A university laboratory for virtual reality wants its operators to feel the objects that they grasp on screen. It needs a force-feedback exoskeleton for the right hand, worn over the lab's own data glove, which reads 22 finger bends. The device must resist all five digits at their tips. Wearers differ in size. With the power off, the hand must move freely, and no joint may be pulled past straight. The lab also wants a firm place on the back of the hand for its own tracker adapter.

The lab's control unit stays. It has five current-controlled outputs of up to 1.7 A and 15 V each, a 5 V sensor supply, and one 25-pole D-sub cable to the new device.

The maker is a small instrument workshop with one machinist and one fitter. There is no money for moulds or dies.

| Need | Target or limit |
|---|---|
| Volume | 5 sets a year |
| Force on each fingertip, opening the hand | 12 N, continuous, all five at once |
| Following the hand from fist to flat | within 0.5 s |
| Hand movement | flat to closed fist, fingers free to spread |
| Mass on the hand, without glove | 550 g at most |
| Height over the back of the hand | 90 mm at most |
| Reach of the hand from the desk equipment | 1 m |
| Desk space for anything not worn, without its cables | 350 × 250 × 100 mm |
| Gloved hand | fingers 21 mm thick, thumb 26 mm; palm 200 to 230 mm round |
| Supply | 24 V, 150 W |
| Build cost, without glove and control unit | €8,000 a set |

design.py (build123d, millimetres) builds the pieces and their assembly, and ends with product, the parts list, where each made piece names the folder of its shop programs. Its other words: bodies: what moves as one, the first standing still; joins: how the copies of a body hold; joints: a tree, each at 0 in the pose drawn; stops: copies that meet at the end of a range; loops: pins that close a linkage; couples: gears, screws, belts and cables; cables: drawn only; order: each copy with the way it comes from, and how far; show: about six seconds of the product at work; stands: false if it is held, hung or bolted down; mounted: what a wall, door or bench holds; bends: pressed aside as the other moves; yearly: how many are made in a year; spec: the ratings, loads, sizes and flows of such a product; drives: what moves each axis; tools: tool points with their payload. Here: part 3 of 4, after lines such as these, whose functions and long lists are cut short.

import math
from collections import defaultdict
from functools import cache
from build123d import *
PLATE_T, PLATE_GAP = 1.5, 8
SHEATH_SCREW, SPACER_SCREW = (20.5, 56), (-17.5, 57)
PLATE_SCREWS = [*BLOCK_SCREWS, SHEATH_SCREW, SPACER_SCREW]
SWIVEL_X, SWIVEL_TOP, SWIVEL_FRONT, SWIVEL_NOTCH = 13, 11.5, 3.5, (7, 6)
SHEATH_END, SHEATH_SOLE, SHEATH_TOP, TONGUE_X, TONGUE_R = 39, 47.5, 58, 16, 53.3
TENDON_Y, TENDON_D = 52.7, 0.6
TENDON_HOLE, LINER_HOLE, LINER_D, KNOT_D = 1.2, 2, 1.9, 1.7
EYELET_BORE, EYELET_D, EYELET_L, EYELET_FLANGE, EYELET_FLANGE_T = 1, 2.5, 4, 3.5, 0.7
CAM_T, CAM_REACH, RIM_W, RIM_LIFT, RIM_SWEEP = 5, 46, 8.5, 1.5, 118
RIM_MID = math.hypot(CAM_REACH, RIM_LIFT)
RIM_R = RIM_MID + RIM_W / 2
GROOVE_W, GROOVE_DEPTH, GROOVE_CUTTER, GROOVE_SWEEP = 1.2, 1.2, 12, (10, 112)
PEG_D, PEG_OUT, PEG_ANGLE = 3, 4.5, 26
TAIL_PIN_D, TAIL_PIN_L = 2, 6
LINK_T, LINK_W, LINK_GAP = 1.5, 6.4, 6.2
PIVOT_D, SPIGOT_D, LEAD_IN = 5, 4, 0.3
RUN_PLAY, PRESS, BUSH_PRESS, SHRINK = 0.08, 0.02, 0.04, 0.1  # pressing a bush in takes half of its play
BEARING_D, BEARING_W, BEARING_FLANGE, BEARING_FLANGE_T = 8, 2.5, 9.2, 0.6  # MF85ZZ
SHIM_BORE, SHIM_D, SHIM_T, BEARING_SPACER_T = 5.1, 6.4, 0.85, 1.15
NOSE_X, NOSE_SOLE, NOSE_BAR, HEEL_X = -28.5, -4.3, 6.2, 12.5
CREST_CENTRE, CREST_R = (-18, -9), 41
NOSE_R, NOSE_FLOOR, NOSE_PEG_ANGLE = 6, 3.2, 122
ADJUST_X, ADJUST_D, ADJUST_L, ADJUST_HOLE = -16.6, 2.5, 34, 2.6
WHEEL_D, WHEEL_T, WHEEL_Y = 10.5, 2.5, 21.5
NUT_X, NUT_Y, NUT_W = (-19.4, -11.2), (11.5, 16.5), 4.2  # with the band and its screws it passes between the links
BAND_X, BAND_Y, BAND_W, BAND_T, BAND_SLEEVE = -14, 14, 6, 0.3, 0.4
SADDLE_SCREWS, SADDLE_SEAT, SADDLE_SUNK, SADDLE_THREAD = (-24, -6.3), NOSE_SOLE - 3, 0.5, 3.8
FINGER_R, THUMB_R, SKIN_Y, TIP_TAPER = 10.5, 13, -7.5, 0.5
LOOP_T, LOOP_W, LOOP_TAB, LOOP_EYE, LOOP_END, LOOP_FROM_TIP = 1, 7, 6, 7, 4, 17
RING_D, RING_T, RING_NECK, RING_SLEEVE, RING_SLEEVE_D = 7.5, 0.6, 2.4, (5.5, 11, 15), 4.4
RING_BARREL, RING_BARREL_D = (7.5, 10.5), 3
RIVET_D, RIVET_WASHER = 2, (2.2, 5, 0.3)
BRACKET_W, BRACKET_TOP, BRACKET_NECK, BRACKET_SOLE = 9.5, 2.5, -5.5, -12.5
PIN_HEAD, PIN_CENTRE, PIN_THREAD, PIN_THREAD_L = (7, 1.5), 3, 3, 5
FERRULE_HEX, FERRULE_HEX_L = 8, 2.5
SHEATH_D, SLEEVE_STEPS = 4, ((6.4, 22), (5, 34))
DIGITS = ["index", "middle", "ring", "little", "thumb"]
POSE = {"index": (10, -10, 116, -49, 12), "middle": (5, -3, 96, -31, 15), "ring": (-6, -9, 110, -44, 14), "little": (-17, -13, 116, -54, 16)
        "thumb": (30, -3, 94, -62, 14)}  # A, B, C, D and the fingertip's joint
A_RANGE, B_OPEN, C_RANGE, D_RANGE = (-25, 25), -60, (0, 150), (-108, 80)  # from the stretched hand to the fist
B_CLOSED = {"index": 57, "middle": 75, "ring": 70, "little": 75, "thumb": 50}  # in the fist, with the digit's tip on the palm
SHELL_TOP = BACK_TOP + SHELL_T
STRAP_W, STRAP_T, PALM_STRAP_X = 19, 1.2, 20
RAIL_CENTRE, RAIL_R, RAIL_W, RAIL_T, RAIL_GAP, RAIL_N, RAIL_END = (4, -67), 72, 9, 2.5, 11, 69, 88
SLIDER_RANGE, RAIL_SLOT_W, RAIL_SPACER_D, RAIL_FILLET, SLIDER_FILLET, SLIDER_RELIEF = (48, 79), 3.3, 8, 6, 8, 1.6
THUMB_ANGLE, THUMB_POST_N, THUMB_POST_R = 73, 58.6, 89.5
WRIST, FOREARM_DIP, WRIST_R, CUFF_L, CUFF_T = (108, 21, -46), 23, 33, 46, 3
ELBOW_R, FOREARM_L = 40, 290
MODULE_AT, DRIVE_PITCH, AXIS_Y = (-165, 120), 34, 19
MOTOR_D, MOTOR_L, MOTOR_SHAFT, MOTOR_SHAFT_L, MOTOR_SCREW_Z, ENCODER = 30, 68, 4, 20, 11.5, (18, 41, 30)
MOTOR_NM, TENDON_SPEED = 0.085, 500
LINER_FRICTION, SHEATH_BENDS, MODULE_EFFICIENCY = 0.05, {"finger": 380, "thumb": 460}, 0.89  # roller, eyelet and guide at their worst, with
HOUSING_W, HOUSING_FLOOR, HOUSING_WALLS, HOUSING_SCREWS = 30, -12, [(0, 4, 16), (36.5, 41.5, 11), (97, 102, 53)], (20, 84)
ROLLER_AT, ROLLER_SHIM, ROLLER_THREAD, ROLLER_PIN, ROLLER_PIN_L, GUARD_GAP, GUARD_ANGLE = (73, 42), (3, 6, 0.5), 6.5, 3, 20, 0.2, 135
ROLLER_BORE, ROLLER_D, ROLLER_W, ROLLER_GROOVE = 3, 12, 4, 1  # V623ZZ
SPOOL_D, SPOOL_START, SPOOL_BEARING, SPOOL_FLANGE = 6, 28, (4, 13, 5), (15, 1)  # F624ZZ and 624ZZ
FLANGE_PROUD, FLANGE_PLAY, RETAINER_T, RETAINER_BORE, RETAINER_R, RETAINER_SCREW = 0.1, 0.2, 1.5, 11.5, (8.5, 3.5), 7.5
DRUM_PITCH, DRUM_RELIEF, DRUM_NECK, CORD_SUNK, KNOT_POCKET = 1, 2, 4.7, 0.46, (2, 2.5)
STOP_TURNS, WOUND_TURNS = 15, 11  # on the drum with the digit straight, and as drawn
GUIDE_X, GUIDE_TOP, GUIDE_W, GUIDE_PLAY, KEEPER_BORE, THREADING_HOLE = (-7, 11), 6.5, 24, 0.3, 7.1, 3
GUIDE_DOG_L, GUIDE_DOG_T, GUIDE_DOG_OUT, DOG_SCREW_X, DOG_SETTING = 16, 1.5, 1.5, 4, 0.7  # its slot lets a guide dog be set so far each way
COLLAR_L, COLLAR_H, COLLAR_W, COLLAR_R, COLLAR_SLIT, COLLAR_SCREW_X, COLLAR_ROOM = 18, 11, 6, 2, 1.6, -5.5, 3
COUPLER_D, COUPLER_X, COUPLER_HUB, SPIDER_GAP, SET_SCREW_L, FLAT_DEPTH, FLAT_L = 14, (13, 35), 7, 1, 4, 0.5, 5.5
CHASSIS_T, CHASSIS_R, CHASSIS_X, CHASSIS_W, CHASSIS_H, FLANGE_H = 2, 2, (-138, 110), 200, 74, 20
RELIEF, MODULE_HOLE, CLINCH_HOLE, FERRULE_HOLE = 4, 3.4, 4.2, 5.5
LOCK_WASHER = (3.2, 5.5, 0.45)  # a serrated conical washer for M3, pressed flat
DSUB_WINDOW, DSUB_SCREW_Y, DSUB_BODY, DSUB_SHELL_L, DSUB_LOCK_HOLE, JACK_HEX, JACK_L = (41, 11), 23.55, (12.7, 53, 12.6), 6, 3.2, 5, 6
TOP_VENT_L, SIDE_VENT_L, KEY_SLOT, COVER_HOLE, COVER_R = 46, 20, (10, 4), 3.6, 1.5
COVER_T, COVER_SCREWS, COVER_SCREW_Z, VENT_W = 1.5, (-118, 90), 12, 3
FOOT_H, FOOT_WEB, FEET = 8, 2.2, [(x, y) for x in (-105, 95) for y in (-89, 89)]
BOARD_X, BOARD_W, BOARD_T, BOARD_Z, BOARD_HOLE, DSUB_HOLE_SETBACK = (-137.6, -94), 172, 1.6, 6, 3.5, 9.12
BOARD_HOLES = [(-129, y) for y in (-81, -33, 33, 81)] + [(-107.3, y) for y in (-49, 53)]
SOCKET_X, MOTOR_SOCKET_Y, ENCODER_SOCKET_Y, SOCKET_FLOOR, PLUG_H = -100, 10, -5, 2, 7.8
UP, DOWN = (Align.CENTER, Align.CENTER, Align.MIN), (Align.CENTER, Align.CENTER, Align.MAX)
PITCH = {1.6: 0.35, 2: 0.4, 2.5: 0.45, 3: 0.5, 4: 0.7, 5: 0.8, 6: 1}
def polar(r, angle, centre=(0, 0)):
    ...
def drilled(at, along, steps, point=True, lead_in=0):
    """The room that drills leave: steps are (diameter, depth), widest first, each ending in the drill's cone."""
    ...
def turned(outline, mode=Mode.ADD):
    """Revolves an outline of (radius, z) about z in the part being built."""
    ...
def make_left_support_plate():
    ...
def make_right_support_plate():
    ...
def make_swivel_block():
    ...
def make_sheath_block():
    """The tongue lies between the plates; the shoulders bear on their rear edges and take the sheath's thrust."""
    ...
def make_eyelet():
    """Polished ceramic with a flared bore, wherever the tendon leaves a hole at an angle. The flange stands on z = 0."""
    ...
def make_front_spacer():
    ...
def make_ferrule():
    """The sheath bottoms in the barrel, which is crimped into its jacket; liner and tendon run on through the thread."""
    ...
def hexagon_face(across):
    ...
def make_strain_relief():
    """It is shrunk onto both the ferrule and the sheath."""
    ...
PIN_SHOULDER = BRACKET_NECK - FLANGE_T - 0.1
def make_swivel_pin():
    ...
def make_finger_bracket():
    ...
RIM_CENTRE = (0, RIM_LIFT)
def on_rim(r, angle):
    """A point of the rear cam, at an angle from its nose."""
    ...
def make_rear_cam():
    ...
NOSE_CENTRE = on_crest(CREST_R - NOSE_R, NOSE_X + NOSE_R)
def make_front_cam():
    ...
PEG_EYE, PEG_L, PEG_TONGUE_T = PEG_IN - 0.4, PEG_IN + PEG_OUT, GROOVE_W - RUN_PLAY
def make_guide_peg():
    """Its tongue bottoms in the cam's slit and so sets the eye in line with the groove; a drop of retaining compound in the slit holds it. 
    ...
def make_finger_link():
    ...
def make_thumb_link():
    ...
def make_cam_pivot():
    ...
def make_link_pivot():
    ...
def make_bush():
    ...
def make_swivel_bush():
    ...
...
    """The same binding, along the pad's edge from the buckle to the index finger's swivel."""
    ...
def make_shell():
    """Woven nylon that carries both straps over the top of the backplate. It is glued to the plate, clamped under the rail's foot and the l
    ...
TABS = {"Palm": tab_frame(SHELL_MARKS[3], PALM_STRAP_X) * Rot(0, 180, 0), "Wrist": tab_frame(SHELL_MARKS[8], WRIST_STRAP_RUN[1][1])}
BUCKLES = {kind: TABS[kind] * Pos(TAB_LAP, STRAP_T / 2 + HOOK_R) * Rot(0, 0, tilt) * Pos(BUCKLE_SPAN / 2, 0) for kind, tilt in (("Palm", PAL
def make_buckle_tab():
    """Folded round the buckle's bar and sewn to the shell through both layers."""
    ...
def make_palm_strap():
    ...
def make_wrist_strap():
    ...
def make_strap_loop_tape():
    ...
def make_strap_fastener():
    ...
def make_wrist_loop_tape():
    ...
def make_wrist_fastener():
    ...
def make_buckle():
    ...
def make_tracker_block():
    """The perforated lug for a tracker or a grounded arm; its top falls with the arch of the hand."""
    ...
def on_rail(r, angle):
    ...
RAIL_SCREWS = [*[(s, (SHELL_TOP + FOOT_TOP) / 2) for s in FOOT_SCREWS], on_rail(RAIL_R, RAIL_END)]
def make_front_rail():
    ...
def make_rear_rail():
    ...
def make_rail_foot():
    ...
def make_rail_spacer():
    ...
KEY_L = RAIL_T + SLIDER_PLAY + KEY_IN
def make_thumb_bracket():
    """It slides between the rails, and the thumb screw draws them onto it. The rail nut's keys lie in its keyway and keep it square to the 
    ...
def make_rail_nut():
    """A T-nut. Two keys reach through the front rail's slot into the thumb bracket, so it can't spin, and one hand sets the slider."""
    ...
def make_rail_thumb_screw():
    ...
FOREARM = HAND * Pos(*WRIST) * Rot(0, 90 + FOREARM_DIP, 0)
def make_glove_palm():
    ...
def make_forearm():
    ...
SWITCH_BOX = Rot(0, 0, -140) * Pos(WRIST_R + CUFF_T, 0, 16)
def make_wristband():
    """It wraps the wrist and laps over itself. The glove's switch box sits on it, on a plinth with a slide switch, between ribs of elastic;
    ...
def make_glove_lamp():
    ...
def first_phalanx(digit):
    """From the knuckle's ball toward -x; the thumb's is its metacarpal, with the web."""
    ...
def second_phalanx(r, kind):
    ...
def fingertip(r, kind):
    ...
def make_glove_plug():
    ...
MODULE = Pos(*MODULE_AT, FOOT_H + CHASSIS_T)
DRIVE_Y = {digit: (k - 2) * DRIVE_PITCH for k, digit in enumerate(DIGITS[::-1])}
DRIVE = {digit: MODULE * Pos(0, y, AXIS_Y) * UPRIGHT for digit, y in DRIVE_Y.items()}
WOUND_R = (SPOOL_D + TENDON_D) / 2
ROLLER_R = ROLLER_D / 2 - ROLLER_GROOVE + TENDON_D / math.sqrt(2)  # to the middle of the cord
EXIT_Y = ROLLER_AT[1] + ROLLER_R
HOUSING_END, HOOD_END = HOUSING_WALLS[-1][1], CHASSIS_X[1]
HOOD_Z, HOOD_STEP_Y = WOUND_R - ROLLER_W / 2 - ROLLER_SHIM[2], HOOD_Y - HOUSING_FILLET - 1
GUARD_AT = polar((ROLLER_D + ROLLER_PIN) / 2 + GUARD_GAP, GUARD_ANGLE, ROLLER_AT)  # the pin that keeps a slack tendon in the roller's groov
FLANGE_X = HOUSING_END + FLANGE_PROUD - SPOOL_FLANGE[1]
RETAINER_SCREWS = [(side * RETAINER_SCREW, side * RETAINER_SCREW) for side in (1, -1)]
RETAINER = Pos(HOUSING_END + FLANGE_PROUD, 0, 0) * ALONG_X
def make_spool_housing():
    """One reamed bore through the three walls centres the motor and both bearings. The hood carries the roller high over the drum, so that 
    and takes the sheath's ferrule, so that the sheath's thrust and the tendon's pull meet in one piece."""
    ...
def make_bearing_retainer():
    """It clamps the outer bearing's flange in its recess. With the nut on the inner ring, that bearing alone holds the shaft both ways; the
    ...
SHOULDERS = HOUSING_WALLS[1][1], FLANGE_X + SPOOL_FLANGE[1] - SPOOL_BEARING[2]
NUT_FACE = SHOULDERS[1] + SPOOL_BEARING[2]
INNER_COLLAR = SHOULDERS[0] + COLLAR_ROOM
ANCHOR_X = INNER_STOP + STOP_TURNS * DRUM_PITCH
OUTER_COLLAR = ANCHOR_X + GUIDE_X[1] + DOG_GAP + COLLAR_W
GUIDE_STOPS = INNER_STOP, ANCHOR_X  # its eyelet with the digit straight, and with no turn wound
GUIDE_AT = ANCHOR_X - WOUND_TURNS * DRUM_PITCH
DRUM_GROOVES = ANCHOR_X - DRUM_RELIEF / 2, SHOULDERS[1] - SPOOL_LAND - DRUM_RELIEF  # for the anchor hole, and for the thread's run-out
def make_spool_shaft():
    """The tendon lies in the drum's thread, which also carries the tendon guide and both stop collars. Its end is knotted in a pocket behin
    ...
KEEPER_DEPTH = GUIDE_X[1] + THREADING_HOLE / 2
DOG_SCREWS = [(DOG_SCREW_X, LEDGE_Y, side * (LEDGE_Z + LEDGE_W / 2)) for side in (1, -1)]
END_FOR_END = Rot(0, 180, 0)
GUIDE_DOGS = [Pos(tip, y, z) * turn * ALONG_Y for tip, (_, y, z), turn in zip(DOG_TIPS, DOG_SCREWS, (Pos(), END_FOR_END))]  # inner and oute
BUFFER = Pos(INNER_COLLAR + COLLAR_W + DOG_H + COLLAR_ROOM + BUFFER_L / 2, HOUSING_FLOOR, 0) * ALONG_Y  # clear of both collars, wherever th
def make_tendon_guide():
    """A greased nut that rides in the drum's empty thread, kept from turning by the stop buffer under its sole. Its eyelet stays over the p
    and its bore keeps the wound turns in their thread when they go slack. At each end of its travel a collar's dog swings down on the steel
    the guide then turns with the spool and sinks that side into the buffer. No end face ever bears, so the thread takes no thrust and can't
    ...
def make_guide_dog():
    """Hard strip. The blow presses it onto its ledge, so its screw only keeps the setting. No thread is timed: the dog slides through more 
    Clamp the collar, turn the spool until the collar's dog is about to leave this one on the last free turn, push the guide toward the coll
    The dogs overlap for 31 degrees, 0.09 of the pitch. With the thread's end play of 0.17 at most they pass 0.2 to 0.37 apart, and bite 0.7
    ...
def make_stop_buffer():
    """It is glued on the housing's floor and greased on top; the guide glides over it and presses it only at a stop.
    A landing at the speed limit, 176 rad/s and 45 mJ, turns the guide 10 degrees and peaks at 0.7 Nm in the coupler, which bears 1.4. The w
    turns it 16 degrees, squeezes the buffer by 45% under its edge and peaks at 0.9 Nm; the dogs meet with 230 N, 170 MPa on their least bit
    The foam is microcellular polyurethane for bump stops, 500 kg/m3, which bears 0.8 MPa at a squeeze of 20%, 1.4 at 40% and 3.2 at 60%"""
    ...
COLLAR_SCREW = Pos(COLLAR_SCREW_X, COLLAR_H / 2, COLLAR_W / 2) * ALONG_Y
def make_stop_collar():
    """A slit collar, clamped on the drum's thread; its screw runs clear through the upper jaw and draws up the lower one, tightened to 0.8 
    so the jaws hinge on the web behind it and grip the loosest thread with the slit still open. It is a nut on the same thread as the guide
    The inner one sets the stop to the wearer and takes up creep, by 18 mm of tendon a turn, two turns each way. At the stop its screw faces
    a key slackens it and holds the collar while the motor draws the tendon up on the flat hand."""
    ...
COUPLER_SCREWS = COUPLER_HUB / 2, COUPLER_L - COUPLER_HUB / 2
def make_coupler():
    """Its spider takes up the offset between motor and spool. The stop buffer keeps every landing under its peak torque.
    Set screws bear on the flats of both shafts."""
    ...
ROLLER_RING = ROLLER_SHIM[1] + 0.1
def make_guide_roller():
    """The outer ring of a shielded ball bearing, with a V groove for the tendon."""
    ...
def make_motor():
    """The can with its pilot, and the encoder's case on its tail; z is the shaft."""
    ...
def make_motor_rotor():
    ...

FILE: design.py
def make_set_screw():
    with BuildPart() as part:
        turned([*screw_shank(3, SET_SCREW_L), (1.5, 0), (0, 0)])
        key_socket(1.5, 0, 1.56)
    return part.part


def channel(a, b, t, r, rise):
    """The section of a U whose inside runs from a to b, open toward +y."""
    leg = rise - r
    return (a - t / 2, rise), -90, [leg, (r + t / 2, 90), b - a - 2 * r, (r + t / 2, 90), leg], t


HALF_W = CHASSIS_W / 2
WALL_HALF_W, DSUB_Z = HALF_W + CHASSIS_T - 0.5, BOARD_Z + BOARD_T + DSUB_BODY[2] / 2
DSUB_LOCKS = [(BOARD_X[0] + DSUB_HOLE_SETBACK, side * DSUB_SCREW_Y) for side in (1, -1)]
HOUSING_HOLES = [(x, y) for y in DRIVE_Y.values() for x in HOUSING_SCREWS]

def make_chassis():
    x0, x1 = CHASSIS_X
    with BuildPart() as part:
        extrude(Plane.XZ * strip_face(*channel(x0, x1, CHASSIS_T, CHASSIS_R, CHASSIS_H)), HALF_W - RELIEF, both=True)
        extrude(Plane.YZ.offset(x0 + RELIEF) * strip_face(*channel(-HALF_W, HALF_W, CHASSIS_T, CHASSIS_R, FLANGE_H)), x1 - x0 - 2 * RELIEF, dir=(1, 0, 0))
        with Locations([(x, 0, RELIEF) for x in (x0 - CHASSIS_T / 2, x1 + CHASSIS_T / 2)]):
            Box(CHASSIS_T, 2 * WALL_HALF_W, CHASSIS_H - RELIEF, align=UP)
        for places, d in ((HOUSING_HOLES + FEET, MODULE_HOLE), (BOARD_HOLES, CLINCH_HOLE)):
            with Locations(places):
                Hole(d / 2)
        for y in DRIVE_Y.values():
            add(drilled((x1 - 1, y - WOUND_R, AXIS_Y + EXIT_Y), (1, 0, 0), [(FERRULE_HOLE, 5)]), mode=Mode.SUBTRACT)
        for x in COVER_SCREWS:
            add(drilled((x, -CHASSIS_W, COVER_SCREW_Z), (0, 1, 0), [(CLINCH_HOLE, 2 * CHASSIS_W)]), mode=Mode.SUBTRACT)
        with BuildSketch(Plane.YZ.offset(x0)):
            with Locations((0, DSUB_Z)):
                RectangleRounded(*DSUB_WINDOW, 2)
                with Locations((DSUB_SCREW_Y, 0), (-DSUB_SCREW_Y, 0)):
                    Circle(MODULE_HOLE / 2)
        extrude(amount=-CHASSIS_T, mode=Mode.SUBTRACT)
    return part.part


COVER_HALF_W = HALF_W + CHASSIS_T
COVER_X = (CHASSIS_X[0] - CHASSIS_T, CHASSIS_X[1] + CHASSIS_T)
COVER_TOP = CHASSIS_H + 1
TOP_VENTS = [(x, y + k * 8) for x in (-84, -30) for y in DRIVE_Y.values() for k in (-1, 0, 1)]
SIDE_VENTS = [(-72 + 8 * k, 35) for k in range(10)]
KEY_SLOTS = [(INNER_COLLAR + COLLAR_W / 2, y + COLLAR_SCREW_X) for y in DRIVE_Y.values()]  # over the inner stop collars' screws


def make_cover():
    with BuildPart() as part:
        extrude(Pos(COVER_X[0], 0, COVER_TOP) * FLIP * (Plane.YZ * strip_face(*channel(-COVER_HALF_W, COVER_HALF_W, COVER_T, COVER_R, COVER_TOP))), COVER_X[1] - COVER_X[0], dir=(1, 0, 0))
        with BuildSketch(Plane.XY.offset(COVER_TOP)):
            with Locations(TOP_VENTS):
                SlotOverall(TOP_VENT_L, VENT_W)
            with Locations(KEY_SLOTS):
                SlotOverall(*KEY_SLOT)
        extrude(amount=COVER_T, mode=Mode.SUBTRACT)
        with BuildSketch(Plane.XZ):
            with Locations(SIDE_VENTS):
                SlotOverall(SIDE_VENT_L, VENT_W, rotation=90)
            with Locations([(x, COVER_SCREW_Z) for x in COVER_SCREWS]):
                Circle(COVER_HOLE / 2)
        extrude(amount=CHASSIS_W, both=True, mode=Mode.SUBTRACT)
    return part.part


def make_board():
    with BuildPart() as part:
        with Locations((sum(BOARD_X) / 2, 0, 0)):
            Box(BOARD_X[1] - BOARD_X[0], BOARD_W, BOARD_T, align=UP)
        for places, d in ((BOARD_HOLES, BOARD_HOLE), (DSUB_LOCKS, DSUB_LOCK_HOLE)):
            with Locations(places):
                Hole(d / 2)
    return part.part


def make_module_connector():
    """A right-angle 25-pole D-sub to IEC 60807-3, with two soldered board locks and M3 inserts. The front of its flange lies on x = 0, and its mouth opens toward -x."""
    middle = DSUB_BODY[2] / 2
    with BuildPart() as part:
        Box(*DSUB_BODY, align=(Align.MIN, Align.CENTER, Align.MIN))
        with BuildSketch(Plane.YZ) as shell:
            with Locations((0, middle)):
                Trapezoid(39.8, 8.9, 80, rotation=180)
            fillet(shell.vertices(), 2)
            offset(amount=-0.5, mode=Mode.SUBTRACT)
            with Locations([((k - 12) * 1.385, middle + 1.42 * (-1) ** k) for k in range(25)]):
                Circle(0.5)
        extrude(amount=-DSUB_SHELL_L)
        for x, y in DSUB_LOCKS:
            add(drilled((x - CHASSIS_X[0], y, 0), (0, 0, -1), [(DSUB_LOCK_HOLE - 0.1, 2 * BOARD_T)], point=False))
            add(drilled((0, y, middle), (1, 0, 0), [(3, JACK_L)], point=False), mode=Mode.SUBTRACT)
    return part.part


def make_jack_screw():
    """It clamps the connector's flange to the wall, and takes the screw of the cable's hood."""
    height = DSUB_SHELL_L - CHASSIS_T
    with BuildPart() as part:
        extrude(hexagon_face(JACK_HEX), height, dir=(0, 0, 1))
        turned([*screw_shank(3, JACK_L), (1.5, 0), (0, 0)])
        add(drilled((0, 0, height), (0, 0, -1), [(3, height - 1)], point=False), mode=Mode.SUBTRACT)
    return part.part


def socket(poles):
    """A JST XH header, upright; the slot in one wall keys its plug."""
    with BuildPart() as part:
        Box(5.8, 2.5 * poles + 2.4, 7, align=UP)
        with Locations((0, 0, SOCKET_FLOOR)):
            Box(4.3, 2.5 * poles + 0.9, 7, align=UP, mode=Mode.SUBTRACT)
            Box(4, 1.6, 7, align=(Align.MIN, Align.CENTER, Align.MIN), mode=Mode.SUBTRACT)
    return part.part


def plug(poles):
    with BuildPart() as part:
        Box(4.3 + 2 * PRESS, 2.5 * poles + 0.9, PLUG_H, align=UP)
        Box(2.8, 1.4, PLUG_H, align=(Align.MIN, Align.CENTER, Align.MIN))
    return part.part


def make_rubber_foot():
    with BuildPart() as part:
        turned([(1.65, 0), (7.5, 0), (6.25, 0.8 - FOOT_H), (5.6, -FOOT_H), (3.4, -FOOT_H), (3.4, -FOOT_WEB), (1.65, -FOOT_WEB)])
    return part.part


def make_clinch_nut():
    with BuildPart() as part:
        turned([(1.5, -0.9), (CLINCH_HOLE / 2, -0.9), (CLINCH_HOLE / 2, 0), (3.15, 0), (3.15, 1.5), (1.5, 1.5)])
    return part.part


# ---------------------------------------------------------------- where the copies stand
PLACES, BODIES, JOINS = defaultdict(list), {"base": []}, []
SIDES = (Pos(), FLIP)


def put(name, place, body="base", on=None, by="press"):
    """Adds a copy to a body, with its join if it has one, and gives its name."""
    PLACES[name].append(place)
    copy = f"{name}-{len(PLACES[name])}"
    BODIES.setdefault(body, []).append(copy)
    if on:
        JOINS.append([copy, on, by])
    return copy


def placed(name, shape):
    return [place * shape for place in PLACES[name]]


def xyz(v):
    return [round(c, 4) for c in v]


def step(copies, frame, direction, travel):
    return {"put": copies if isinstance(copies, list) else [copies], "from": xyz(way(frame, *direction)), "travel": travel}


def fit(name, place, body="base", travel=15, side=1, **join):
    """Adds a copy that goes in along its own z."""
    return step(put(name, place, body, **join), place, (0, 0, side), travel)


def routed(copies, frame, *moves):
    return {"put": copies, "path": [xyz(point(frame, *move) - frame.position) for move in moves]}


def last(name):
    return f"{name}-{len(PLACES[name])}"


def bushes(frame, body, cam):
    return [fit("Bush", frame * side * Pos(0, 0, CAM_T / 2), body, on=cam) for side in SIDES]


def bracket_name(digit):
    return "Finger bracket" if digit in DIGITS[:2] else f"{digit.capitalize()} bracket"


def chain_steps(digit):
    """Builds both cams aside, links them, closes the support round them and sets it on its bracket. The glue on the pivots' screws is medium threadlocker."""
    chain = CHAINS[digit]
    support, cam, link, front = (f"{digit} {name}" for name in ("support", "rear cam", "link", "front cam"))
    post, link_name = "thumb slider" if chain.thumb else "base", "Thumb link" if chain.thumb else "Finger link"

    rear_cam = put("Rear cam", chain.cam, cam)
    rear_steps = [{"put": [rear_cam]}, *bushes(chain.link, cam, rear_cam), fit("Guide peg", chain.rear_peg, cam, on=rear_cam, by="glue"),
                  fit("Tail pin", chain.cam * Pos(*on_rim(RIM_MID, RIM_SWEEP), -TAIL_PIN_L / 2), cam, on=rear_cam)]
    pivot_b, bearings = put("Cam pivot", chain.support, support), []
    for side in SIDES:
        seat = chain.support * side * Pos(0, 0, CAM_T / 2)
        rings = [put("Cam bearing outer ring", seat, cam, on=rear_cam), put("Cam bearing inner ring", seat * Pos(0, 0, BEARING_FLANGE_T - BEARING_W), support)]
        bearings.append(step(rings, seat, (0, 0, 1), 10))
    rear_steps += [bearings[1], step(pivot_b, chain.support, (0, 0, 1), 15), fit("Bearing spacer", chain.support * Pos(0, 0, -BEARING_SPACER_T / 2), support), bearings[0]]
    rear_steps += [fit("Shim", chain.support * side * Pos(0, 0, CAM_T / 2 + BEARING_FLANGE_T), support) for side in SIDES]

    front_cam, screw_axis = put("Front cam", chain.front, front), chain.front * Pos(ADJUST_X, 0, 0) * ALONG_Y
    front_steps = [{"put": [front_cam]}, *bushes(chain.front, front, front_cam), fit("Guide peg", chain.front_peg, front, on=front_cam, by="glue"),
                   fit("Band nut", chain.front, front), step(put("Thumbwheel", screw_axis * Pos(0, 0, WHEEL_Y), front), chain.front, (0, 0, 1), 15),
                   fit("Band screw", screw_axis * Pos(0, 0, NOSE_SOLE + ADJUST_L), front, 40, -1, on=last("Thumbwheel"), by="glue"), step(put("Saddle", chain.front, front), chain.front, (0, -1, 0), 10),
                   *[fit("Saddle screw", chain.front * Pos(x, SADDLE_SEAT, 0) * UPRIGHT, front) for x in SADDLE_SCREWS]]

    block = put("Swivel block", chain.support, support)
    block_steps = [{"put": [block]}, fit("Swivel pin", chain.post * Pos(0, SWIVEL_TOP, 0) * ALONG_Y, support, 30, on=block)]
    sheath_block = put("Sheath block", chain.support, support)
    sheath_steps = [{"put": [sheath_block]}, fit("Eyelet", chain.support * Pos(TONGUE_X, TENDON_Y, 0) * ALONG_X * FLIP, support, on=sheath_block, by="glue")]
    pivots = {put("Link pivot", frame, link): frame for frame in (chain.link, chain.front)}
    steps = [{"put": [f"@{cam}"]}, step(f"@{front}", chain.front, (0, 0, 1), 40), *[step(pivot, frame, (0, 0, 1), 15) for pivot, frame in pivots.items()],
             fit(link_name, chain.link * Pos(0, 0, LINK_GAP / 2), link), fit(link_name, chain.link * Pos(0, 0, -LINK_GAP / 2 - LINK_T), link, side=-1),
             *[fit("Pivot screw", frame * side * Pos(0, 0, LINK_GAP / 2 + LINK_T), link, on=pivot, by="glue") for pivot, frame in pivots.items() for side in SIDES],
             fit("Right support plate", chain.support * Pos(0, 0, -PLATE_GAP / 2), support, side=-1), step(f"@{digit} swivel", chain.support, (0, 0, 1), 20),
             fit("Front spacer", chain.support * Pos(*SPACER_SCREW, -PLATE_GAP / 2), support), step(f"@{digit} sheath block", chain.support, (0, 0, 1), 20),
             fit("Left support plate", chain.support * Pos(0, 0, PLATE_GAP / 2), support)]
    for side in SIDES:
        face = side * Pos(0, 0, PLATE_GAP / 2 + PLATE_T)
        steps += [fit("Pivot screw", chain.support * face, support, on=pivot_b, by="glue"), *[fit("Plate screw", chain.support * Pos(*p) * face, support) for p in PLATE_SCREWS]]
    steps += [fit("Ferrule", chain.ferrule, support), fit("Strain relief", chain.ferrule * Pos(0, 0, FERRULE_HEX_L), support, on=last("Ferrule"))]

    bracket, post_axis = put(bracket_name(digit), chain.post, post), chain.post * ALONG_Y
    bracket_steps = [{"put": [bracket]}, *[fit("Swivel bush", post_axis * seat, post, on=bracket) for seat in (Pos(0, 0, BRACKET_TOP), Pos(0, 0, BRACKET_NECK) * FLIP)]]
    steps += [step(f"@{digit} bracket", post_axis, (0, 0, -1), 25), fit("Swivel nut", post_axis * Pos(0, 0, PIN_SHOULDER) * FLIP, support)]
    return [{"group": cam, "steps": rear_steps}, {"group": front, "steps": front_steps}, {"group": f"{digit} swivel", "steps": block_steps}, {"group": f"{digit} sheath block", "steps": sheath_steps},
            {"group": f"{digit} bracket", "steps": bracket_steps}, {"group": f"{digit} chain", "steps": steps}]


def backplate_steps():
    """All screws through the backplate go in from below."""
    plate = put("Backplate", BACK)
    shell = put("Shell", BACK, on=plate, by="glue")
    steps = [{"put": [plate]}, step(shell, BACK, (0, 1, 0), 60)]
    for digit in DIGITS[:4]:
        steps += [step(f"@{digit} chain", POST[digit], (0, 1, 0), 120), *[fit("Bracket screw", from_below(seat, 3)) for seat in BRACKET_SEATS[digit]]]
    steps += [step(put("Tracker block", HAND * Pos(0, 0, SHELL_TOP)), HAND, (1, 0, 0), 60), *[fit("Tracker screw", from_below(seat, 3)) for seat in TRACKER_SEATS]]
    rail_steps = [{"put": [put("Rail foot", RAIL)]}, fit("Rail spacer", RAIL * Pos(*RAIL_SCREWS[2], -RAIL_GAP / 2)),
                  fit("Front rail", RAIL * Pos(0, 0, RAIL_GAP / 2)), fit("Rear rail", RAIL * Pos(0, 0, -RAIL_GAP / 2), side=-1),
                  *[fit("Saddle screw", RAIL * Pos(*p) * side * Pos(0, 0, RAIL_GAP / 2 + RAIL_T)) for p in RAIL_SCREWS for side in SIDES]]
    steps += [step("@thumb rail", RAIL, (1, 0, 0), 80), *[fit("Rail foot screw", from_below(seat, 2)) for seat in FOOT_SEATS]]
    pad = put("Pad", BACK, on=plate, by="glue")
    JOINS.append([pad, shell, "sew"])
    pad_steps = [{"put": [pad]}, *[{"put": [put(name, BACK, on=pad, by="sew")], "in_place": "threaded"} for name in ("Pad binding", "Front binding")]]  # each is laid along the edge as it is sewn
    return [{"group": "thumb rail", "steps": rail_steps}, {"group": "pad", "steps": pad_steps}, {"group": "exoskeleton", "steps": [*steps, step("@pad", BACK, (0, -1, 0), 60)]}]


def loop_group(digit):
    """The loop is riveted to the tendon's ring at the bench."""
    chain, tip = CHAINS[digit], f"{digit} tip"
    ring_copy, loop = put("Tendon ring", chain.ring, tip), put("Thumb loop" if chain.thumb else "Finger loop", chain.loop, tip)
    steps = [{"put": [ring_copy]}, fit("Ring sleeve", chain.ring * RING_BARREL_FRAME, tip, 6, on=ring_copy), {"put": [loop], "in_place": "wound"},
             *[fit("Rivet washer", chain.eye * side * Pos(0, 0, RING_T / 2 + LOOP_T), tip, 4) for side in SIDES],
             fit("Loop rivet", chain.eye * Pos(0, 0, RIVET_GRIP / 2), tip, 6, on=ring_copy, by="stake")]
    JOINS.append([last("Loop rivet"), loop, "stake"])
    return {"group": f"{digit} loop", "steps": steps}, loop


def hand_steps():
    palm, tips, groups = put("Glove palm", BACK), {}, []
    glove = [palm, put("Forearm", FOREARM), put("Wristband", FOREARM), put("Glove lamp", FOREARM * SWITCH_BOX * Pos(6, 3, -5) * ALONG_X)]
    for digit, chain in CHAINS.items():
        tips[digit] = put(f"{chain.kind} tip", chain.tip, f"{digit} tip")
        glove += [put(f"{digit.capitalize()} root", chain.first, f"{digit} root"), put(f"{chain.kind} middle", chain.second, f"{digit} middle"), tips[digit]]
    clamp = RAIL * Pos(*on_rail(RAIL_R, THUMB_ANGLE)) * Rot(0, 0, -THUMB_ANGLE)
    rail_face_z = Pos(0, 0, RAIL_GAP / 2 + RAIL_T)
    steps = [{"put": glove}, step("@exoskeleton", HAND, (0, 0, 1), 150), step("@thumb chain", POST["thumb"], (0, 1, 0), 100),
             routed([put("Rail nut", clamp * rail_face_z, "thumb slider")], clamp, (0, 0, KEY_L + 0.2), (20, 0, 0)), fit("Rail thumb screw", clamp * FLIP * rail_face_z, "thumb slider", 25)]
    for kind, tape_names, place in (("Palm", ("Strap loop tape", "Strap fastener"), BACK * Pos(0, 0, PALM_STRAP_X)), ("Wrist", ("Wrist loop tape", "Wrist fastener"), BACK)):
        tab = put("Buckle tab", BACK * TABS[kind], on="Shell-1", by="sew")
        buckle = put("Buckle", BACK * BUCKLES[kind], on=tab, by="sew")  # it swings in the tab's sewn loop
        webbing = put(f"{kind} strap", place, on="Shell-1", by="sew")
        JOINS.append([webbing, palm, "tie"])  # it is drawn tight through the buckle and held by hook and loop
        steps += [step(buckle, BACK * BUCKLES[kind], (0, 1, 0), 8), *[{"put": [copy], "in_place": "threaded"} for copy in (tab, webbing, *[put(name, place, on=webbing, by="sew") for name in tape_names])]]
    for digit, chain in CHAINS.items():
        kind, front = "Thumb" if chain.thumb else "Finger", f"{digit} front cam"
        band_copy = put(f"{kind} band", chain.band, front)
        sleeve = put(f"{kind} band sleeve", chain.band, front, on=band_copy)  # it is shrunk on before the band goes through the saddle
        steps += [{"put": [band_copy], "in_place": "threaded"}, {"put": [sleeve], "in_place": "threaded"},
                  *[fit("Band nut screw", chain.front * Pos(BAND_X, BAND_Y) * side * Pos(0, 0, NUT_W / 2 + BAND_T), front, 5) for side in SIDES]]
        group, loop = loop_group(digit)
        groups.append(group)
        JOINS.append([loop, tips[digit], "press"])  # it grips because the flesh gives
        steps.append(step(f"@{digit} loop", chain.tip, (-1, 0, 0), LOOP_FROM_TIP + LOOP_W / 2))
    return [*groups, *steps, {"put": [put("Glove plug", GLOVE_PLUG)], "from": [0, 0, 1], "travel": 20}]


def drive_steps(digit):
    """The shaft is screwed through collars and guide. Each bearing is pressed onto it by its inner ring, with the shaft's other end backed, while its outer ring slides into the housing."""
    drive, spool, guide_body = DRIVE[digit], f"{digit} spool", f"{digit} guide"
    axis, carriage = drive * ALONG_X, drive * Pos(GUIDE_AT, 0, 0)
    housing, shaft, guide = put("Spool housing", drive), put("Spool shaft", axis, spool), put("Tendon guide", carriage, guide_body)
    guide_steps = [{"put": [guide]}, fit("Eyelet", carriage * Pos(0, GUIDE_TOP, WOUND_R) * ALONG_Y, guide_body, on=guide)]
    for dog, at in zip(GUIDE_DOGS, DOG_SCREWS):
        guide_steps += [fit("Guide dog", carriage * dog, guide_body), fit("Dog screw", carriage * Pos(at) * ALONG_Y * Pos(0, 0, GUIDE_DOG_T), guide_body)]
    groups = [{"group": guide_body, "steps": guide_steps}]
    for end, place in (("inner", axis * Pos(0, 0, INNER_COLLAR)), ("outer", axis * Pos(0, 0, OUTER_COLLAR) * END_FOR_END)):
        groups.append({"group": f"{digit} {end} stop", "steps": [{"put": [put("Stop collar", place, spool, on=shaft, by="clamp")]}, fit("Collar screw", place * COLLAR_SCREW, spool)]})
    steps = [{"put": [housing]}, routed([put("Stop buffer", drive * BUFFER, on=housing, by="glue")], drive, (0, 5, 0), (0, 0, 35)),
             *[step(f"@{group['group']}", drive, (0, 0, 1), 30) for group in groups], step(shaft, drive, (1, 0, 0), 80)]
    far, near, stub = axis * Pos(0, 0, SHOULDERS[1]), axis * Pos(0, 0, SHOULDERS[0] - SPOOL_BEARING[2]), SPOOL_START - 0.5
    steps += [step([put("Spool bearing outer ring", axis * Pos(0, 0, FLANGE_X)), put("Spool bearing inner ring", far, spool, on=shaft)], drive, (1, 0, 0), 15),
              routed([put("Floating bearing outer ring", near), put("Floating bearing inner ring", near, spool, on=shaft)], drive, (stub - SHOULDERS[0], 0, 0), (0, 30, 0)),
              fit("Spool nut", axis * Pos(0, 0, NUT_FACE), spool), fit("Bearing retainer", drive * RETAINER),
              *[fit("Retainer screw", drive * RETAINER * Pos(*p, RETAINER_T)) for p in RETAINER_SCREWS]]
    steps += [routed([put("Coupler", axis * Pos(0, 0, COUPLER_X[0]), spool)], drive, (stub - COUPLER_X[1], 0, 0), (0, 30, 0)), step([put("Motor", axis), put("Motor rotor", axis, spool)], drive, (-1, 0, 0), 25)]
    steps += [routed([put("Motor screw", drive * Pos(HOUSING_WALLS[0][1], 0, z) * ALONG_X)], drive, (9, 0, 0), (0, 30, 0)) for z in (MOTOR_SCREW_Z, -MOTOR_SCREW_Z)]
    steps += [fit("Set screw", drive * Pos(COUPLER_X[0] + x, MOTOR_SHAFT / 2 - FLAT_DEPTH + SET_SCREW_L, 0) * ALONG_Y, spool, on=last("Coupler"), by="glue") for x in COUPLER_SCREWS]
    roller = drive * Pos(*ROLLER_AT, WOUND_R - ROLLER_W / 2)
    steps += [fit("Roller pin", drive * Pos(*GUARD_AT, -HOUSING_W / 2), travel=25, on=housing), fit("Roller shim", drive * Pos(*ROLLER_AT, HOOD_Z)),
              step([put("Guide roller", roller, f"{digit} roller"), put("Guide roller inner ring", roller)], drive, (0, 0, 1), 15), fit("Roller screw", roller * Pos(0, 0, ROLLER_W), travel=20)]
    return [*groups, {"group": f"{digit} drive", "steps": steps}]


def module_steps():
    chassis, board, under_side = put("Chassis", MODULE), put("Board", MODULE * Pos(0, 0, BOARD_Z)), MODULE * Pos(0, 0, -CHASSIS_T)
    steps = [{"put": [chassis]}, *[fit("Standoff", under_side * Pos(*p), side=-1, on=chassis) for p in BOARD_HOLES]]
    walls = [MODULE * Pos(x, 0, COVER_SCREW_Z) * turn for x in COVER_SCREWS for turn in (ALONG_Y, UPRIGHT)]
    steps += [fit("Clinch nut", wall * Pos(0, 0, HALF_W) * FLIP, on=chassis) for wall in walls]
    for p in FEET:
        steps += [fit("Rubber foot", under_side * Pos(*p), side=-1), fit("Foot nut", MODULE * Pos(*p)), fit("Long module screw", under_side * Pos(*p, -FOOT_WEB) * FLIP)]
    board_steps = [{"put": [board]}, fit("Module connector", BOARD_TOP * Pos(CHASSIS_X[0], 0, 0), on=board, by="solder")]
    plug_steps = []
    for digit in DIGITS:
        for kind, y in (("Motor", MOTOR_SOCKET_Y), ("Encoder", ENCODER_SOCKET_Y)):
            seat = BOARD_TOP * Pos(SOCKET_X, DRIVE_Y[digit] + y, 0)
            board_steps.append(fit(f"{kind} socket", seat, on=board, by="solder"))
            plug_steps.append(fit(f"{kind} plug", seat * Pos(0, 0, SOCKET_FLOOR), on=last(f"{kind} socket")))
    for digit in DIGITS:
        steps += [step(f"@{digit} drive", MODULE, (0, 0, 1), 90), fit("Ferrule", OUTLET[digit]), fit("Strain relief", OUTLET[digit] * Pos(0, 0, FERRULE_HEX_L), on=last("Ferrule"))]
        for x in HOUSING_SCREWS:  # the grip is short, so a sprung, serrated washer keeps each screw tight; its seat is masked from the powder coat
            seat = under_side * Pos(x, DRIVE_Y[digit]) * FLIP
            steps += [fit("Lock washer", seat), fit("Long module screw", seat * Pos(0, 0, LOCK_WASHER[2]))]
    steps += [routed(["@board"], MODULE, (7, 0, 0), (0, 0, 80)), *[fit("Jack screw", MODULE * Pos(CHASSIS_X[0] - CHASSIS_T, y, DSUB_Z) * ALONG_X * FLIP) for _, y in DSUB_LOCKS],
              *[fit("Module screw", BOARD_TOP * Pos(*p)) for p in BOARD_HOLES]]
    steps += [*plug_steps, fit("Cover", MODULE, travel=90), *[fit("Module screw", wall * Pos(0, 0, COVER_HALF_W + COVER_T)) for wall in walls]]
    return [{"group": "board", "steps": board_steps}, {"group": "module", "steps": steps}]


BOARD_TOP = MODULE * Pos(0, 0, BOARD_Z + BOARD_T)
OUTLET = {digit: DRIVE[digit] * Pos(CHASSIS_X[1] + CHASSIS_T, EXIT_Y, WOUND_R) * ALONG_X for digit in DIGITS}
GLOVE_PLUG = Pos(320, 45, 0) * Rot(0, 0, -10)
ORDER = [*[group for digit in DIGITS for group in chain_steps(digit)], *backplate_steps(), *[group for digit in DIGITS for group in drive_steps(digit)],
         *module_steps(), *hand_steps(), step("@module", MODULE, (0, 1, 0), 100)]

if __name__ == "__main__":
    assembly = Compound(children=[
        *placed("Backplate", make_backplate()),  # Backplate
        *placed("Pad", make_pad()),  # Pad
        *placed("Pad binding", make_pad_binding()),  # Pad binding
        *placed("Front binding", make_front_binding()),  # Front binding
        *placed("Shell", make_shell()),  # Shell
        *placed("Palm strap", make_palm_strap()),  # Palm strap
        *placed("Wrist strap", make_wrist_strap()),  # Wrist strap
        *placed("Buckle tab", make_buckle_tab()),  # Buckle tab
        *placed("Buckle", make_buckle()),  # Buckle
        *placed("Strap fastener", make_strap_fastener()),  # Strap fastener
        *placed("Wrist fastener", make_wrist_fastener()),  # Wrist fastener
        *placed("Strap loop tape", make_strap_loop_tape()),  # Strap loop tape
        *placed("Wrist loop tape", make_wrist_loop_tape()),  # Wrist loop tape
        *placed("Tracker block", make_tracker_block()),  # Tracker block
        *placed("Tracker screw", sunk_screw(3, 8)),  # Tracker screw
        *placed("Rail foot", make_rail_foot()),  # Rail foot
        *placed("Rail foot screw", sunk_screw(2, 10)),  # Rail foot screw
        *placed("Front rail", make_front_rail()),  # Front rail
        *placed("Rear rail", make_rear_rail()),  # Rear rail
        *placed("Rail spacer", make_rail_spacer()),  # Rail spacer
        *placed("Rail thumb screw", make_rail_thumb_screw()),  # Rail thumb screw
        *placed("Rail nut", make_rail_nut()),  # Rail nut
        *placed("Finger bracket", make_finger_bracket()),  # Finger bracket
        *placed("Ring bracket", make_ring_bracket()),  # Ring bracket
        *placed("Little bracket", make_little_bracket()),  # Little bracket
        *placed("Thumb bracket", make_thumb_bracket()),  # Thumb bracket
        *placed("Bracket screw", sunk_screw(3, 6)),  # Bracket screw
        *placed("Bush", make_bush()),  # Bush
        *placed("Swivel bush", make_swivel_bush()),  # Swivel bush
        *placed("Swivel pin", make_swivel_pin()),  # Swivel pin
        *placed("Swivel nut", nut(PIN_THREAD, 5.5, 4, 1.6)),  # Swivel nut
        *placed("Swivel block", make_swivel_block()),  # Swivel block
        *placed("Left support plate", make_left_support_plate()),  # Left support plate
        *placed("Right support plate", make_right_support_plate()),  # Right support plate
        *placed("Plate screw", sunk_screw(2, 5, cross=True)),  # Plate screw
        *placed("Sheath block", make_sheath_block()),  # Sheath block
        *placed("Eyelet", make_eyelet()),  # Eyelet
        *placed("Front spacer", make_front_spacer()),  # Front spacer
        *placed("Ferrule", make_ferrule()),  # Ferrule
        *placed("Strain relief", make_strain_relief()),  # Strain relief
        *placed("Cam pivot", make_cam_pivot()),  # Cam pivot
        *placed("Cam bearing outer ring", flanged_ring(6.8, BEARING_D, BEARING_W, BEARING_FLANGE, BEARING_FLANGE_T)),  # Cam bearing outer ring
        *placed("Cam bearing inner ring", ring(PIVOT_D, 6.7, BEARING_W)),  # Cam bearing inner ring
        *placed("Shim", make_shim()),  # Shim
        *placed("Bearing spacer", make_bearing_spacer()),  # Bearing spacer
        *placed("Pivot screw", button_screw(4)),  # Pivot screw
        *placed("Rear cam", make_rear_cam()),  # Rear cam
        *placed("Tail pin", dowel(TAIL_PIN_D, TAIL_PIN_L)),  # Tail pin
        *placed("Guide peg", make_guide_peg()),  # Guide peg
        *placed("Finger link", make_finger_link()),  # Finger link
        *placed("Thumb link", make_thumb_link()),  # Thumb link
        *placed("Link pivot", make_link_pivot()),  # Link pivot
        *placed("Front cam", make_front_cam()),  # Front cam
        *placed("Saddle", make_saddle()),  # Saddle
        *placed("Saddle screw", sunk_screw(2, 6, cross=True)),  # Saddle screw
        *placed("Band screw", make_band_screw()),  # Band screw
        *placed("Thumbwheel", make_thumbwheel()),  # Thumbwheel

        *placed("Band nut", make_band_nut()),  # Band nut
        *placed("Band nut screw", make_band_nut_screw()),  # Band nut screw
        *placed("Finger band", make_finger_band()),  # Finger band
        *placed("Thumb band", make_thumb_band()),  # Thumb band
        *placed("Finger band sleeve", band_sleeve(FINGER_R)),  # Finger band sleeve
        *placed("Thumb band sleeve", band_sleeve(THUMB_R)),  # Thumb band sleeve
        *placed("Finger loop", make_finger_loop()),  # Finger loop
        *placed("Thumb loop", make_thumb_loop()),  # Thumb loop
        *placed("Tendon ring", make_tendon_ring()),  # Tendon ring
        *placed("Ring sleeve", make_ring_sleeve()),  # Ring sleeve
        *placed("Rivet washer", ring(*RIVET_WASHER)),  # Rivet washer
        *placed("Loop rivet", make_loop_rivet()),  # Loop rivet
        *placed("Glove palm", make_glove_palm()),  # Glove palm
        *placed("Forearm", make_forearm()),  # Forearm
        *placed("Wristband", make_wristband()),  # Wristband
        *placed("Glove lamp", make_glove_lamp()),  # Glove lamp
        *placed("Glove plug", make_glove_plug()),  # Glove plug
        *placed("Index root", first_phalanx("index")),  # Index root
        *placed("Middle root", first_phalanx("middle")),  # Middle root
        *placed("Ring root", first_phalanx("ring")),  # Ring root
        *placed("Little root", first_phalanx("little")),  # Little root
        *placed("Thumb root", first_phalanx("thumb")),  # Thumb root
        *placed("Finger middle", second_phalanx(FINGER_R, "Finger")),  # Finger middle
        *placed("Little middle", second_phalanx(FINGER_R, "Little")),  # Little middle
        *placed("Thumb middle", second_phalanx(THUMB_R, "Thumb")),  # Thumb middle
        *placed("Finger tip", fingertip(FINGER_R, "Finger")),  # Finger tip
        *placed("Little tip", fingertip(FINGER_R, "Little")),  # Little tip
        *placed("Thumb tip", fingertip(THUMB_R, "Thumb")),  # Thumb tip
        *placed("Chassis", make_chassis()),  # Chassis
        *placed("Cover", make_cover()),  # Cover
        *placed("Clinch nut", make_clinch_nut()),  # Clinch nut
        *placed("Standoff", ring(3, CLINCH_HOLE, CHASSIS_T + BOARD_Z)),  # Standoff
        *placed("Rubber foot", make_rubber_foot()),  # Rubber foot
        *placed("Foot nut", nut(3, 5.5, 2.4)),  # Foot nut
        *placed("Module screw", button_screw(6)),  # Module screw
        *placed("Long module screw", button_screw(8)),  # Long module screw
        *placed("Lock washer", ring(*LOCK_WASHER)),  # Lock washer
        *placed("Spool housing", make_spool_housing()),  # Spool housing
        *placed("Spool bearing outer ring", flanged_ring(8.6, *SPOOL_BEARING[1:], *SPOOL_FLANGE)),  # Spool bearing outer ring
        *placed("Spool bearing inner ring", ring(SPOOL_BEARING[0], 8.5, SPOOL_BEARING[2])),  # Spool bearing inner ring
        *placed("Floating bearing outer ring", ring(8.6, *SPOOL_BEARING[1:])),  # Floating bearing outer ring
        *placed("Floating bearing inner ring", ring(SPOOL_BEARING[0], 8.5, SPOOL_BEARING[2])),  # Floating bearing inner ring
        *placed("Bearing retainer", make_bearing_retainer()),  # Bearing retainer
        *placed("Retainer screw", button_screw(6)),  # Retainer screw
        *placed("Spool shaft", make_spool_shaft()),  # Spool shaft
        *placed("Spool nut", nut(SPOOL_BEARING[0], 7, 5, 1.8)),  # Spool nut
        *placed("Stop collar", make_stop_collar()),  # Stop collar
        *placed("Collar screw", button_screw(12)),  # Collar screw
        *placed("Tendon guide", make_tendon_guide()),  # Tendon guide
        *placed("Guide dog", make_guide_dog()),  # Guide dog
        *placed("Dog screw", cap_screw(2, 6)),  # Dog screw
        *placed("Stop buffer", make_stop_buffer()),  # Stop buffer
        *placed("Coupler", make_coupler()),  # Coupler
        *placed("Set screw", make_set_screw()),  # Set screw
        *placed("Motor", make_motor()),  # Motor
        *placed("Motor rotor", make_motor_rotor()),  # Motor rotor
        *placed("Motor screw", cap_screw(3, 8)),  # Motor screw
        *placed("Guide roller", make_guide_roller()),  # Guide roller
        *placed("Guide roller inner ring", ring(ROLLER_BORE, ROLLER_RING, ROLLER_W)),  # Guide roller inner ring
        *placed("Roller shim", ring(*ROLLER_SHIM)),  # Roller shim
        *placed("Roller screw", cap_screw(3, 10)),  # Roller screw
        *placed("Roller pin", dowel(ROLLER_PIN, ROLLER_PIN_L)),  # Roller pin
        *placed("Board", make_board()),  # Board
        *placed("Module connector", make_module_connector()),  # Module connector
        *placed("Jack screw", make_jack_screw()),  # Jack screw
        *placed("Motor socket", socket(2)),  # Motor socket
        *placed("Encoder socket", socket(5)),  # Encoder socket
        *placed("Motor plug", plug(2)),  # Motor plug
        *placed("Encoder plug", plug(5)),  # Encoder plug
    ])


# ---------------------------------------------------------------- motion
TENDON_ARM = RIM_R - GROOVE_DEPTH + TENDON_D / 2
SPOOL_RATIO = round(TENDON_ARM / (WOUND_R - CORD_SUNK), 1)
SHEATH_EFFICIENCY = {kind: math.exp(-LINER_FRICTION * math.radians(bends)) for kind, bends in SHEATH_BENDS.items()}
DRIVE_NM = {digit: round(MOTOR_NM * SPOOL_RATIO * MODULE_EFFICIENCY * SHEATH_EFFICIENCY["thumb" if digit == "thumb" else "finger"], 3) for digit in DIGITS}
GUIDE_RANGE = [round(x - GUIDE_AT, 3) for x in GUIDE_STOPS]
SPREAD, MIDDLE_JOINT, END_JOINT = (-15, 15), {"finger": (0, 120), "thumb": (0, 55)}, (0, 80)  # the wearer's joints


def hinge(name, on, moves, frame, span=None, **more):
    return {"name": name, "type": "hinge", "on": on, "moves": moves, "at": xyz(frame.position), "axis": xyz(way(frame, 0, 0, 1)), **({"range": list(span)} if span else {}), **more}


def digit_joints(digit):
    chain, (a, b, c, d, tip) = CHAINS[digit], POSE[digit]
    support, cam, link, front, root, middle = (f"{digit} {name}" for name in ("support", "rear cam", "link", "front cam", "root", "middle"))
    beyond = lambda span, posed: (span[0] - posed, span[1] - posed)
    bend = round(way(chain.first, 1, 0, 0).get_angle(way(chain.second, 1, 0, 0)))
    return [hinge(f"{digit} A", "thumb slider" if chain.thumb else "base", support, chain.post * ALONG_Y, beyond(A_RANGE, 0 if chain.thumb else a), holds_by="hand"),
            hinge(f"{digit} B", support, cam, chain.cam, beyond((B_OPEN, B_CLOSED[digit]), b)),
            hinge(f"{digit} C", cam, link, chain.link, beyond(C_RANGE, c), holds_by="hand"),
            hinge(f"{digit} D", link, front, chain.front, beyond(D_RANGE, d), holds_by="hand"),
            {"name": f"{digit} knuckle", "type": "ball", "on": "base", "moves": root, "at": xyz(chain.knuckle), "axis": xyz(way(chain.post, 0, 1, 0)),
             "range": {"tilt": [-70, 70], "lean": [-70, 70], "turn": list(SPREAD)}, "holds_by": "hand"},
            hinge(f"{digit} middle joint", root, middle, chain.second, beyond(MIDDLE_JOINT["thumb" if chain.thumb else "finger"], bend), holds_by="hand"),
            hinge(f"{digit} end joint", middle, f"{digit} tip", chain.tip, beyond(END_JOINT, tip), holds_by="hand"),
            hinge(f"{digit} T", "base", f"{digit} spool", DRIVE[digit] * ALONG_X),
            {"name": f"{digit} guide", "type": "slide", "on": "base", "moves": f"{digit} guide", "at": xyz(point(DRIVE[digit], GUIDE_AT, 0, 0)), "axis": xyz(way(DRIVE[digit], 1, 0, 0)), "range": GUIDE_RANGE},
            hinge(f"{digit} roller", "base", f"{digit} roller", DRIVE[digit] * Pos(*ROLLER_AT, WOUND_R))]


SLIDER = hinge("thumb slider", "base", "thumb slider", RAIL * Pos(*RAIL_CENTRE), (THUMB_ANGLE - SLIDER_RANGE[1], THUMB_ANGLE - SLIDER_RANGE[0]), holds_by=["Thumb bracket-1", "Rear rail-1"],
               after={"thumb B": 14})


def pose(**digits):
    """For each digit named: rear cam, middle joint, end joint and spread."""
    return {f"{digit} {joint}": angle for digit, angles in digits.items() for joint, angle in zip(("B", "middle joint", "end joint", "knuckle.turn"), angles)}


SHOW = [(pose(index=(-24, -20, -10, 8), middle=(-24, -20, -10, 3), ring=(-24, -20, -10, -2), little=(-24, -16, -10, -8), thumb=(-4, -9, -10, 0)), 1.2),
        (pose(index=(8, 6, 8, 6), middle=(22, 12, 15, 6), ring=(18, 10, 12, -3), little=(14, 8, 10, -8), thumb=(-1, 2, 6, 0)), 1.6),
        (pose(index=(-20, -16, -10, 0), middle=(-14, -12, -5, 0), ring=(-14, -12, -5, 0), little=(-14, -12, -5, 0), thumb=(-2, -6, -10, 0)), 1.2),
        (pose(index=(10, 10, 15, 0), thumb=(11, 9, 18, 0)), 1.1), (pose(**dict.fromkeys(DIGITS, (0, 0, 0, 0))), 0.9)]

# ---------------------------------------------------------------- sheaths, tendons and leads
# The sheaths are 1.1 m long or more, for a reach of 1 m. They drop behind the wrist, and their slack lies in a bow on the desk
SHEATH_WAYS = {"index": [(101, 22, 279), (126, 62, 216)], "middle": [(101, 41, 280), (129, 70, 216)], "ring": [(103, 60, 277), (131, 79, 214)],
               "little": [(104, 78, 260), (126, 90, 208)], "thumb": [(168, -22, 208), (172, 68, 158)]}
DROP, TOUCH_DOWN_X, BOW_CENTRE, BOW_R, SHEATH_PITCH = (158, 105), 275, (405, 140), 55, 6
RELIEF_END = FERRULE_HEX_L + SLEEVE_STEPS[1][1]


def on(body, frame, at, heading):
    return [body, xyz(point(frame, *at)), xyz(way(frame, *heading))]


def sheath_way(digit):
    """From the bottom of the module's ferrule to the bottom of the digit's."""
    outlet, ferrule, support = OUTLET[digit], CHAINS[digit].ferrule, f"{digit} support"
    r, desk = BOW_R - SHEATH_PITCH * DIGITS.index(digit), Pos(0, 0, SHEATH_D / 2 + 0.1)
    lane = BOW_CENTRE[1] - r
    bow = [on("base", desk, polar(r, angle, BOW_CENTRE), polar(1, angle - 90)) for angle in (90, 0, -90)] + [on("base", desk, (TOUCH_DOWN_X, lane), (-1, 0))]
    drop = [] if digit == "thumb" else [(DROP[0], lane, DROP[1])]
    rise = [Vector(p) for p in (bow[-1][1], *drop, *SHEATH_WAYS[digit][::-1], point(ferrule, 0, 0, RELIEF_END))]
    arch = [["base", xyz(b), xyz(((c - b).normalized() + (b - a).normalized()).normalized())] for a, b, c in zip(rise, rise[1:], rise[2:])]
    return [*[on("base", outlet, (0, 0, z), (0, 0, 1)) for z in (FERRULE_HEX_L, RELIEF_END)], *bow, *arch, *[on(support, ferrule, (0, 0, z), (0, 0, -1)) for z in (RELIEF_END, FERRULE_HEX_L)]]


def liner_way(digit):
    """The sheath's PTFE liner runs on through both ferrules, from the spool housing's hood to the eyelet in the sheath block."""
    return [on("base", OUTLET[digit], (0, 0, HOUSING_WALLS[-1][0] - HOOD_END - CHASSIS_T - 1), (0, 0, 1)), *sheath_way(digit),
            on(f"{digit} support", CHAINS[digit].support, (TONGUE_X + EYELET_L - EYELET_FLANGE_T, TENDON_Y, 0), (-1, 0, 0))]


def in_ring(digit, x):
    return on(f"{digit} tip", CHAINS[digit].ring, (x, 0, BARREL_LIFT), (-1, 0, 0))


def tendon_way(digit):
    """Braided polyethylene cord: wound on the spool, out of the guide's eyelet, over the roller, through the liner, over both cams and through their pegs to the knot in the ring."""
    # From the flat hand to the fist it runs 210 mm, twelve turns; three more stay on the drum. It is prestretched and knotted to within 10 mm; the inner stop collar takes up the rest.
    # It is drawn on the crests of the drum's thread and really lies 0.46 deeper, between them
    chain, drive, spool = CHAINS[digit], DRIVE[digit], f"{digit} spool"
    support, cam, front = f"{digit} support", f"{digit} rear cam", f"{digit} front cam"
    turns = [on(spool, drive * Rot(-90 * k, 0, 0), (ANCHOR_X - k * DRUM_PITCH / 4, 0, WOUND_R), (-DRUM_PITCH, 2 * math.pi * WOUND_R, 0)) for k in range(4 * WOUND_TURNS + 1)]
    roller = [on("base", drive, (*polar(ROLLER_R, angle, ROLLER_AT), WOUND_R), (*polar(1, angle - 90), 0)) for angle in (170, 130, 90)]
    groove = lambda body, frame, centre, r, angle: on(body, frame, (*polar(r - GROOVE_DEPTH + TENDON_D / 2, angle, centre), 0), (*polar(1, angle + 90), 0))
    return [*turns, on(f"{digit} guide", drive, (GUIDE_AT, GUIDE_TOP, WOUND_R), (0, 1, 0)), *roller, *liner_way(digit),
            on(support, chain.support, (TONGUE_X, TENDON_Y, 0), (-1, 0, 0)), groove(support, chain.support, RIM_CENTRE, RIM_R + 0.3, 100),
            groove(cam, chain.cam, RIM_CENTRE, RIM_R, 180 - PEG_ANGLE - 20), on(cam, chain.rear_peg, (0, 0, PEG_EYE), (-1, 0, 0)),
            groove(cam, chain.cam, RIM_CENTRE, RIM_R + GROOVE_DEPTH, 180 - GROOVE_SWEEP[0]),
            groove(front, chain.front, CREST_CENTRE, CREST_R, 80), on(front, chain.front_peg, (0, 0, PEG_EYE), (-1, 0, 0)), groove(front, chain.front, NOSE_CENTRE, NOSE_R + 0.5, 165),
            in_ring(digit, RING_SLEEVE[2]), in_ring(digit, RING_BARREL[0] - KNOT_D)]


def leads(digit):
    """Two motor wires arch over the encoder's case; the encoder's five-core lead drops straight to its plug."""
    frame, plug_top = MODULE * Pos(0, DRIVE_Y[digit], 0), BOARD_Z + BOARD_T + SOCKET_FLOOR + PLUG_H
    wires = [{"d": 1.4, "finish": colour, "through": [on("base", frame, (6 - MOTOR_L, y, AXIS_Y + MOTOR_D / 2), (0, 0, 1)), on("base", frame, (-MOTOR_L - 12, y + 4, 50), (-1, 0.3, 0)),
                                                     on("base", frame, (SOCKET_X, MOTOR_SOCKET_Y + y, plug_top), (0, 0, -1))]} for y, colour in ((1.25, "red plastic"), (-1.25, "black plastic"))]
    return [*wires, {"d": 3, "finish": "grey plastic", "through": [on("base", frame, (-MOTOR_L - ENCODER[0], ENCODER_SOCKET_Y, 33), (-1, 0, 0)),
                                                                   on("base", frame, (SOCKET_X, ENCODER_SOCKET_Y, plug_top), (0, 0, -1))]}]


GLOVE_LEAD = {"d": 4.5, "finish": "dark grey plastic", "through": [on("base", FOREARM, (-24, 27, CUFF_L), (-0.1, 0.1, 1)), on("base", FOREARM, (-12, ELBOW_R + 5, 140), (0.1, 0.05, 1)),
                                                                  on("base", GLOVE_PLUG, (-70, 14, 7.5), (1, 0, -0.1)),
                                                                  on("base", GLOVE_PLUG, (0, 0, 7.5), (1, 0, 0))]}

# ---------------------------------------------------------------- product
BLACK, BRIGHT, TAN = "#1c1c1e anodised", "stainless steel", "#c9a57c plastic"


def made(material, finish, *names, **more):
    return {name: {"folder": name.lower().replace(" ", "_"), "material": material, "finish": finish, **more} for name in names}


def bought(what, *names, **more):
    return {name: {"bought": what, **more} for name in names}


def thread(male, d, start, end, pitch=None):
    return {"male": male, "d": d, "pitch": pitch or PITCH[d], "from": list(start), "to": list(end)}


def bought_screw(what, name, d, length, **more):
    return bought(what, name, material="stainless steel 304", threads=[thread(True, d, (0, 0, 0), (0, 0, -length))], **more)


GLOVE = "data glove with 22 bend sensors and wristband, on a jointed hand and forearm"
MOTOR = "coreless DC servo motor 30 x 68, 24 V 60 W, 85 mNm, 50 mNm/A, with two-channel 500-line encoder"
PIECES = {
    **made("aluminium 6061-T6", BLACK, "Tracker block", "Rail foot", "Front rail", "Rear rail", "Rail spacer", "Finger bracket", "Ring bracket", "Little bracket", "Thumb bracket",
           "Swivel block", "Left support plate", "Right support plate", "Sheath block", "Front spacer", "Rear cam", "Front cam", "Finger link", "Thumb link",
           "Backplate", "Guide peg"),
    **made("aluminium 6061-T6", "aluminium", "Spool housing", "Bearing retainer", "Band nut", "Thumbwheel", "Shim", "Bearing spacer"),
    **made("aluminium 7075-T6", "aluminium", "Stop collar", threads=[thread(False, SPOOL_D, (0, 0, 0), (0, 0, COLLAR_W), DRUM_PITCH)]),
    **made("aluminium 6061-T6", "aluminium", "Ferrule", set=True),
    **made("aluminium 5052-H32", "#1c1c1e paint", "Chassis", "Cover"),
    **made("stainless steel 303", BRIGHT, "Cam pivot", "Link pivot", "Rail nut"),
    **made("stainless steel 303", BRIGHT, "Spool shaft", threads=[thread(True, SPOOL_D, (0, 0, SHOULDERS[0]), (0, 0, DRUM_GROOVES[1]), DRUM_PITCH)]),
    **made("stainless spring steel 301", BRIGHT, "Guide dog"),
    **made("alloy steel 42CrMo4", "nickel", "Swivel pin"),
    **made("acetal (POM)", "black plastic", "Saddle", "Bush", "Swivel bush"),
    **made("acetal (POM)", "white plastic", "Tendon guide", threads=[thread(False, SPOOL_D, (GUIDE_X[0], 0, 0), (GUIDE_X[1] - KEEPER_DEPTH, 0, 0), DRUM_PITCH)]),
    **made("spring steel", "#141c2e blackened steel", "Finger band", "Thumb band", flexible=True),
    **made("fabric", "#2a2a2c rubber", "Finger loop", "Thumb loop"),
    **made("foam", "#161617 rubber", "Pad"),
    **made("foam", "#d8c48a rubber", "Stop buffer"),
    **made("fabric", "#202022 rubber", "Shell", "Palm strap", "Wrist strap", "Buckle tab"),
    **made("FR4", "green plastic", "Board"),
    **bought("corded edge binding 4 mm, black polyester", "Pad binding", "Front binding", material="fabric", finish="#202022 rubber"),
    **bought("sew-on hook tape 19 mm, black", "Strap fastener", "Wrist fastener", material="fabric", finish="#161617 rubber"),
    **bought("sew-on loop tape 19 mm, black", "Strap loop tape", "Wrist loop tape", material="fabric", finish="#161617 rubber"),
    **bought("webbing loop 19 mm, acetal", "Buckle", material="acetal (POM)", finish="black plastic"),
    **bought("heat-shrink tube 4.8 mm", "Finger band sleeve", "Thumb band sleeve", material="rubber", finish="#2a2a2c rubber"),
    **bought("heat-shrink tube 4 mm", "Ring sleeve", material="rubber", finish="black rubber"),
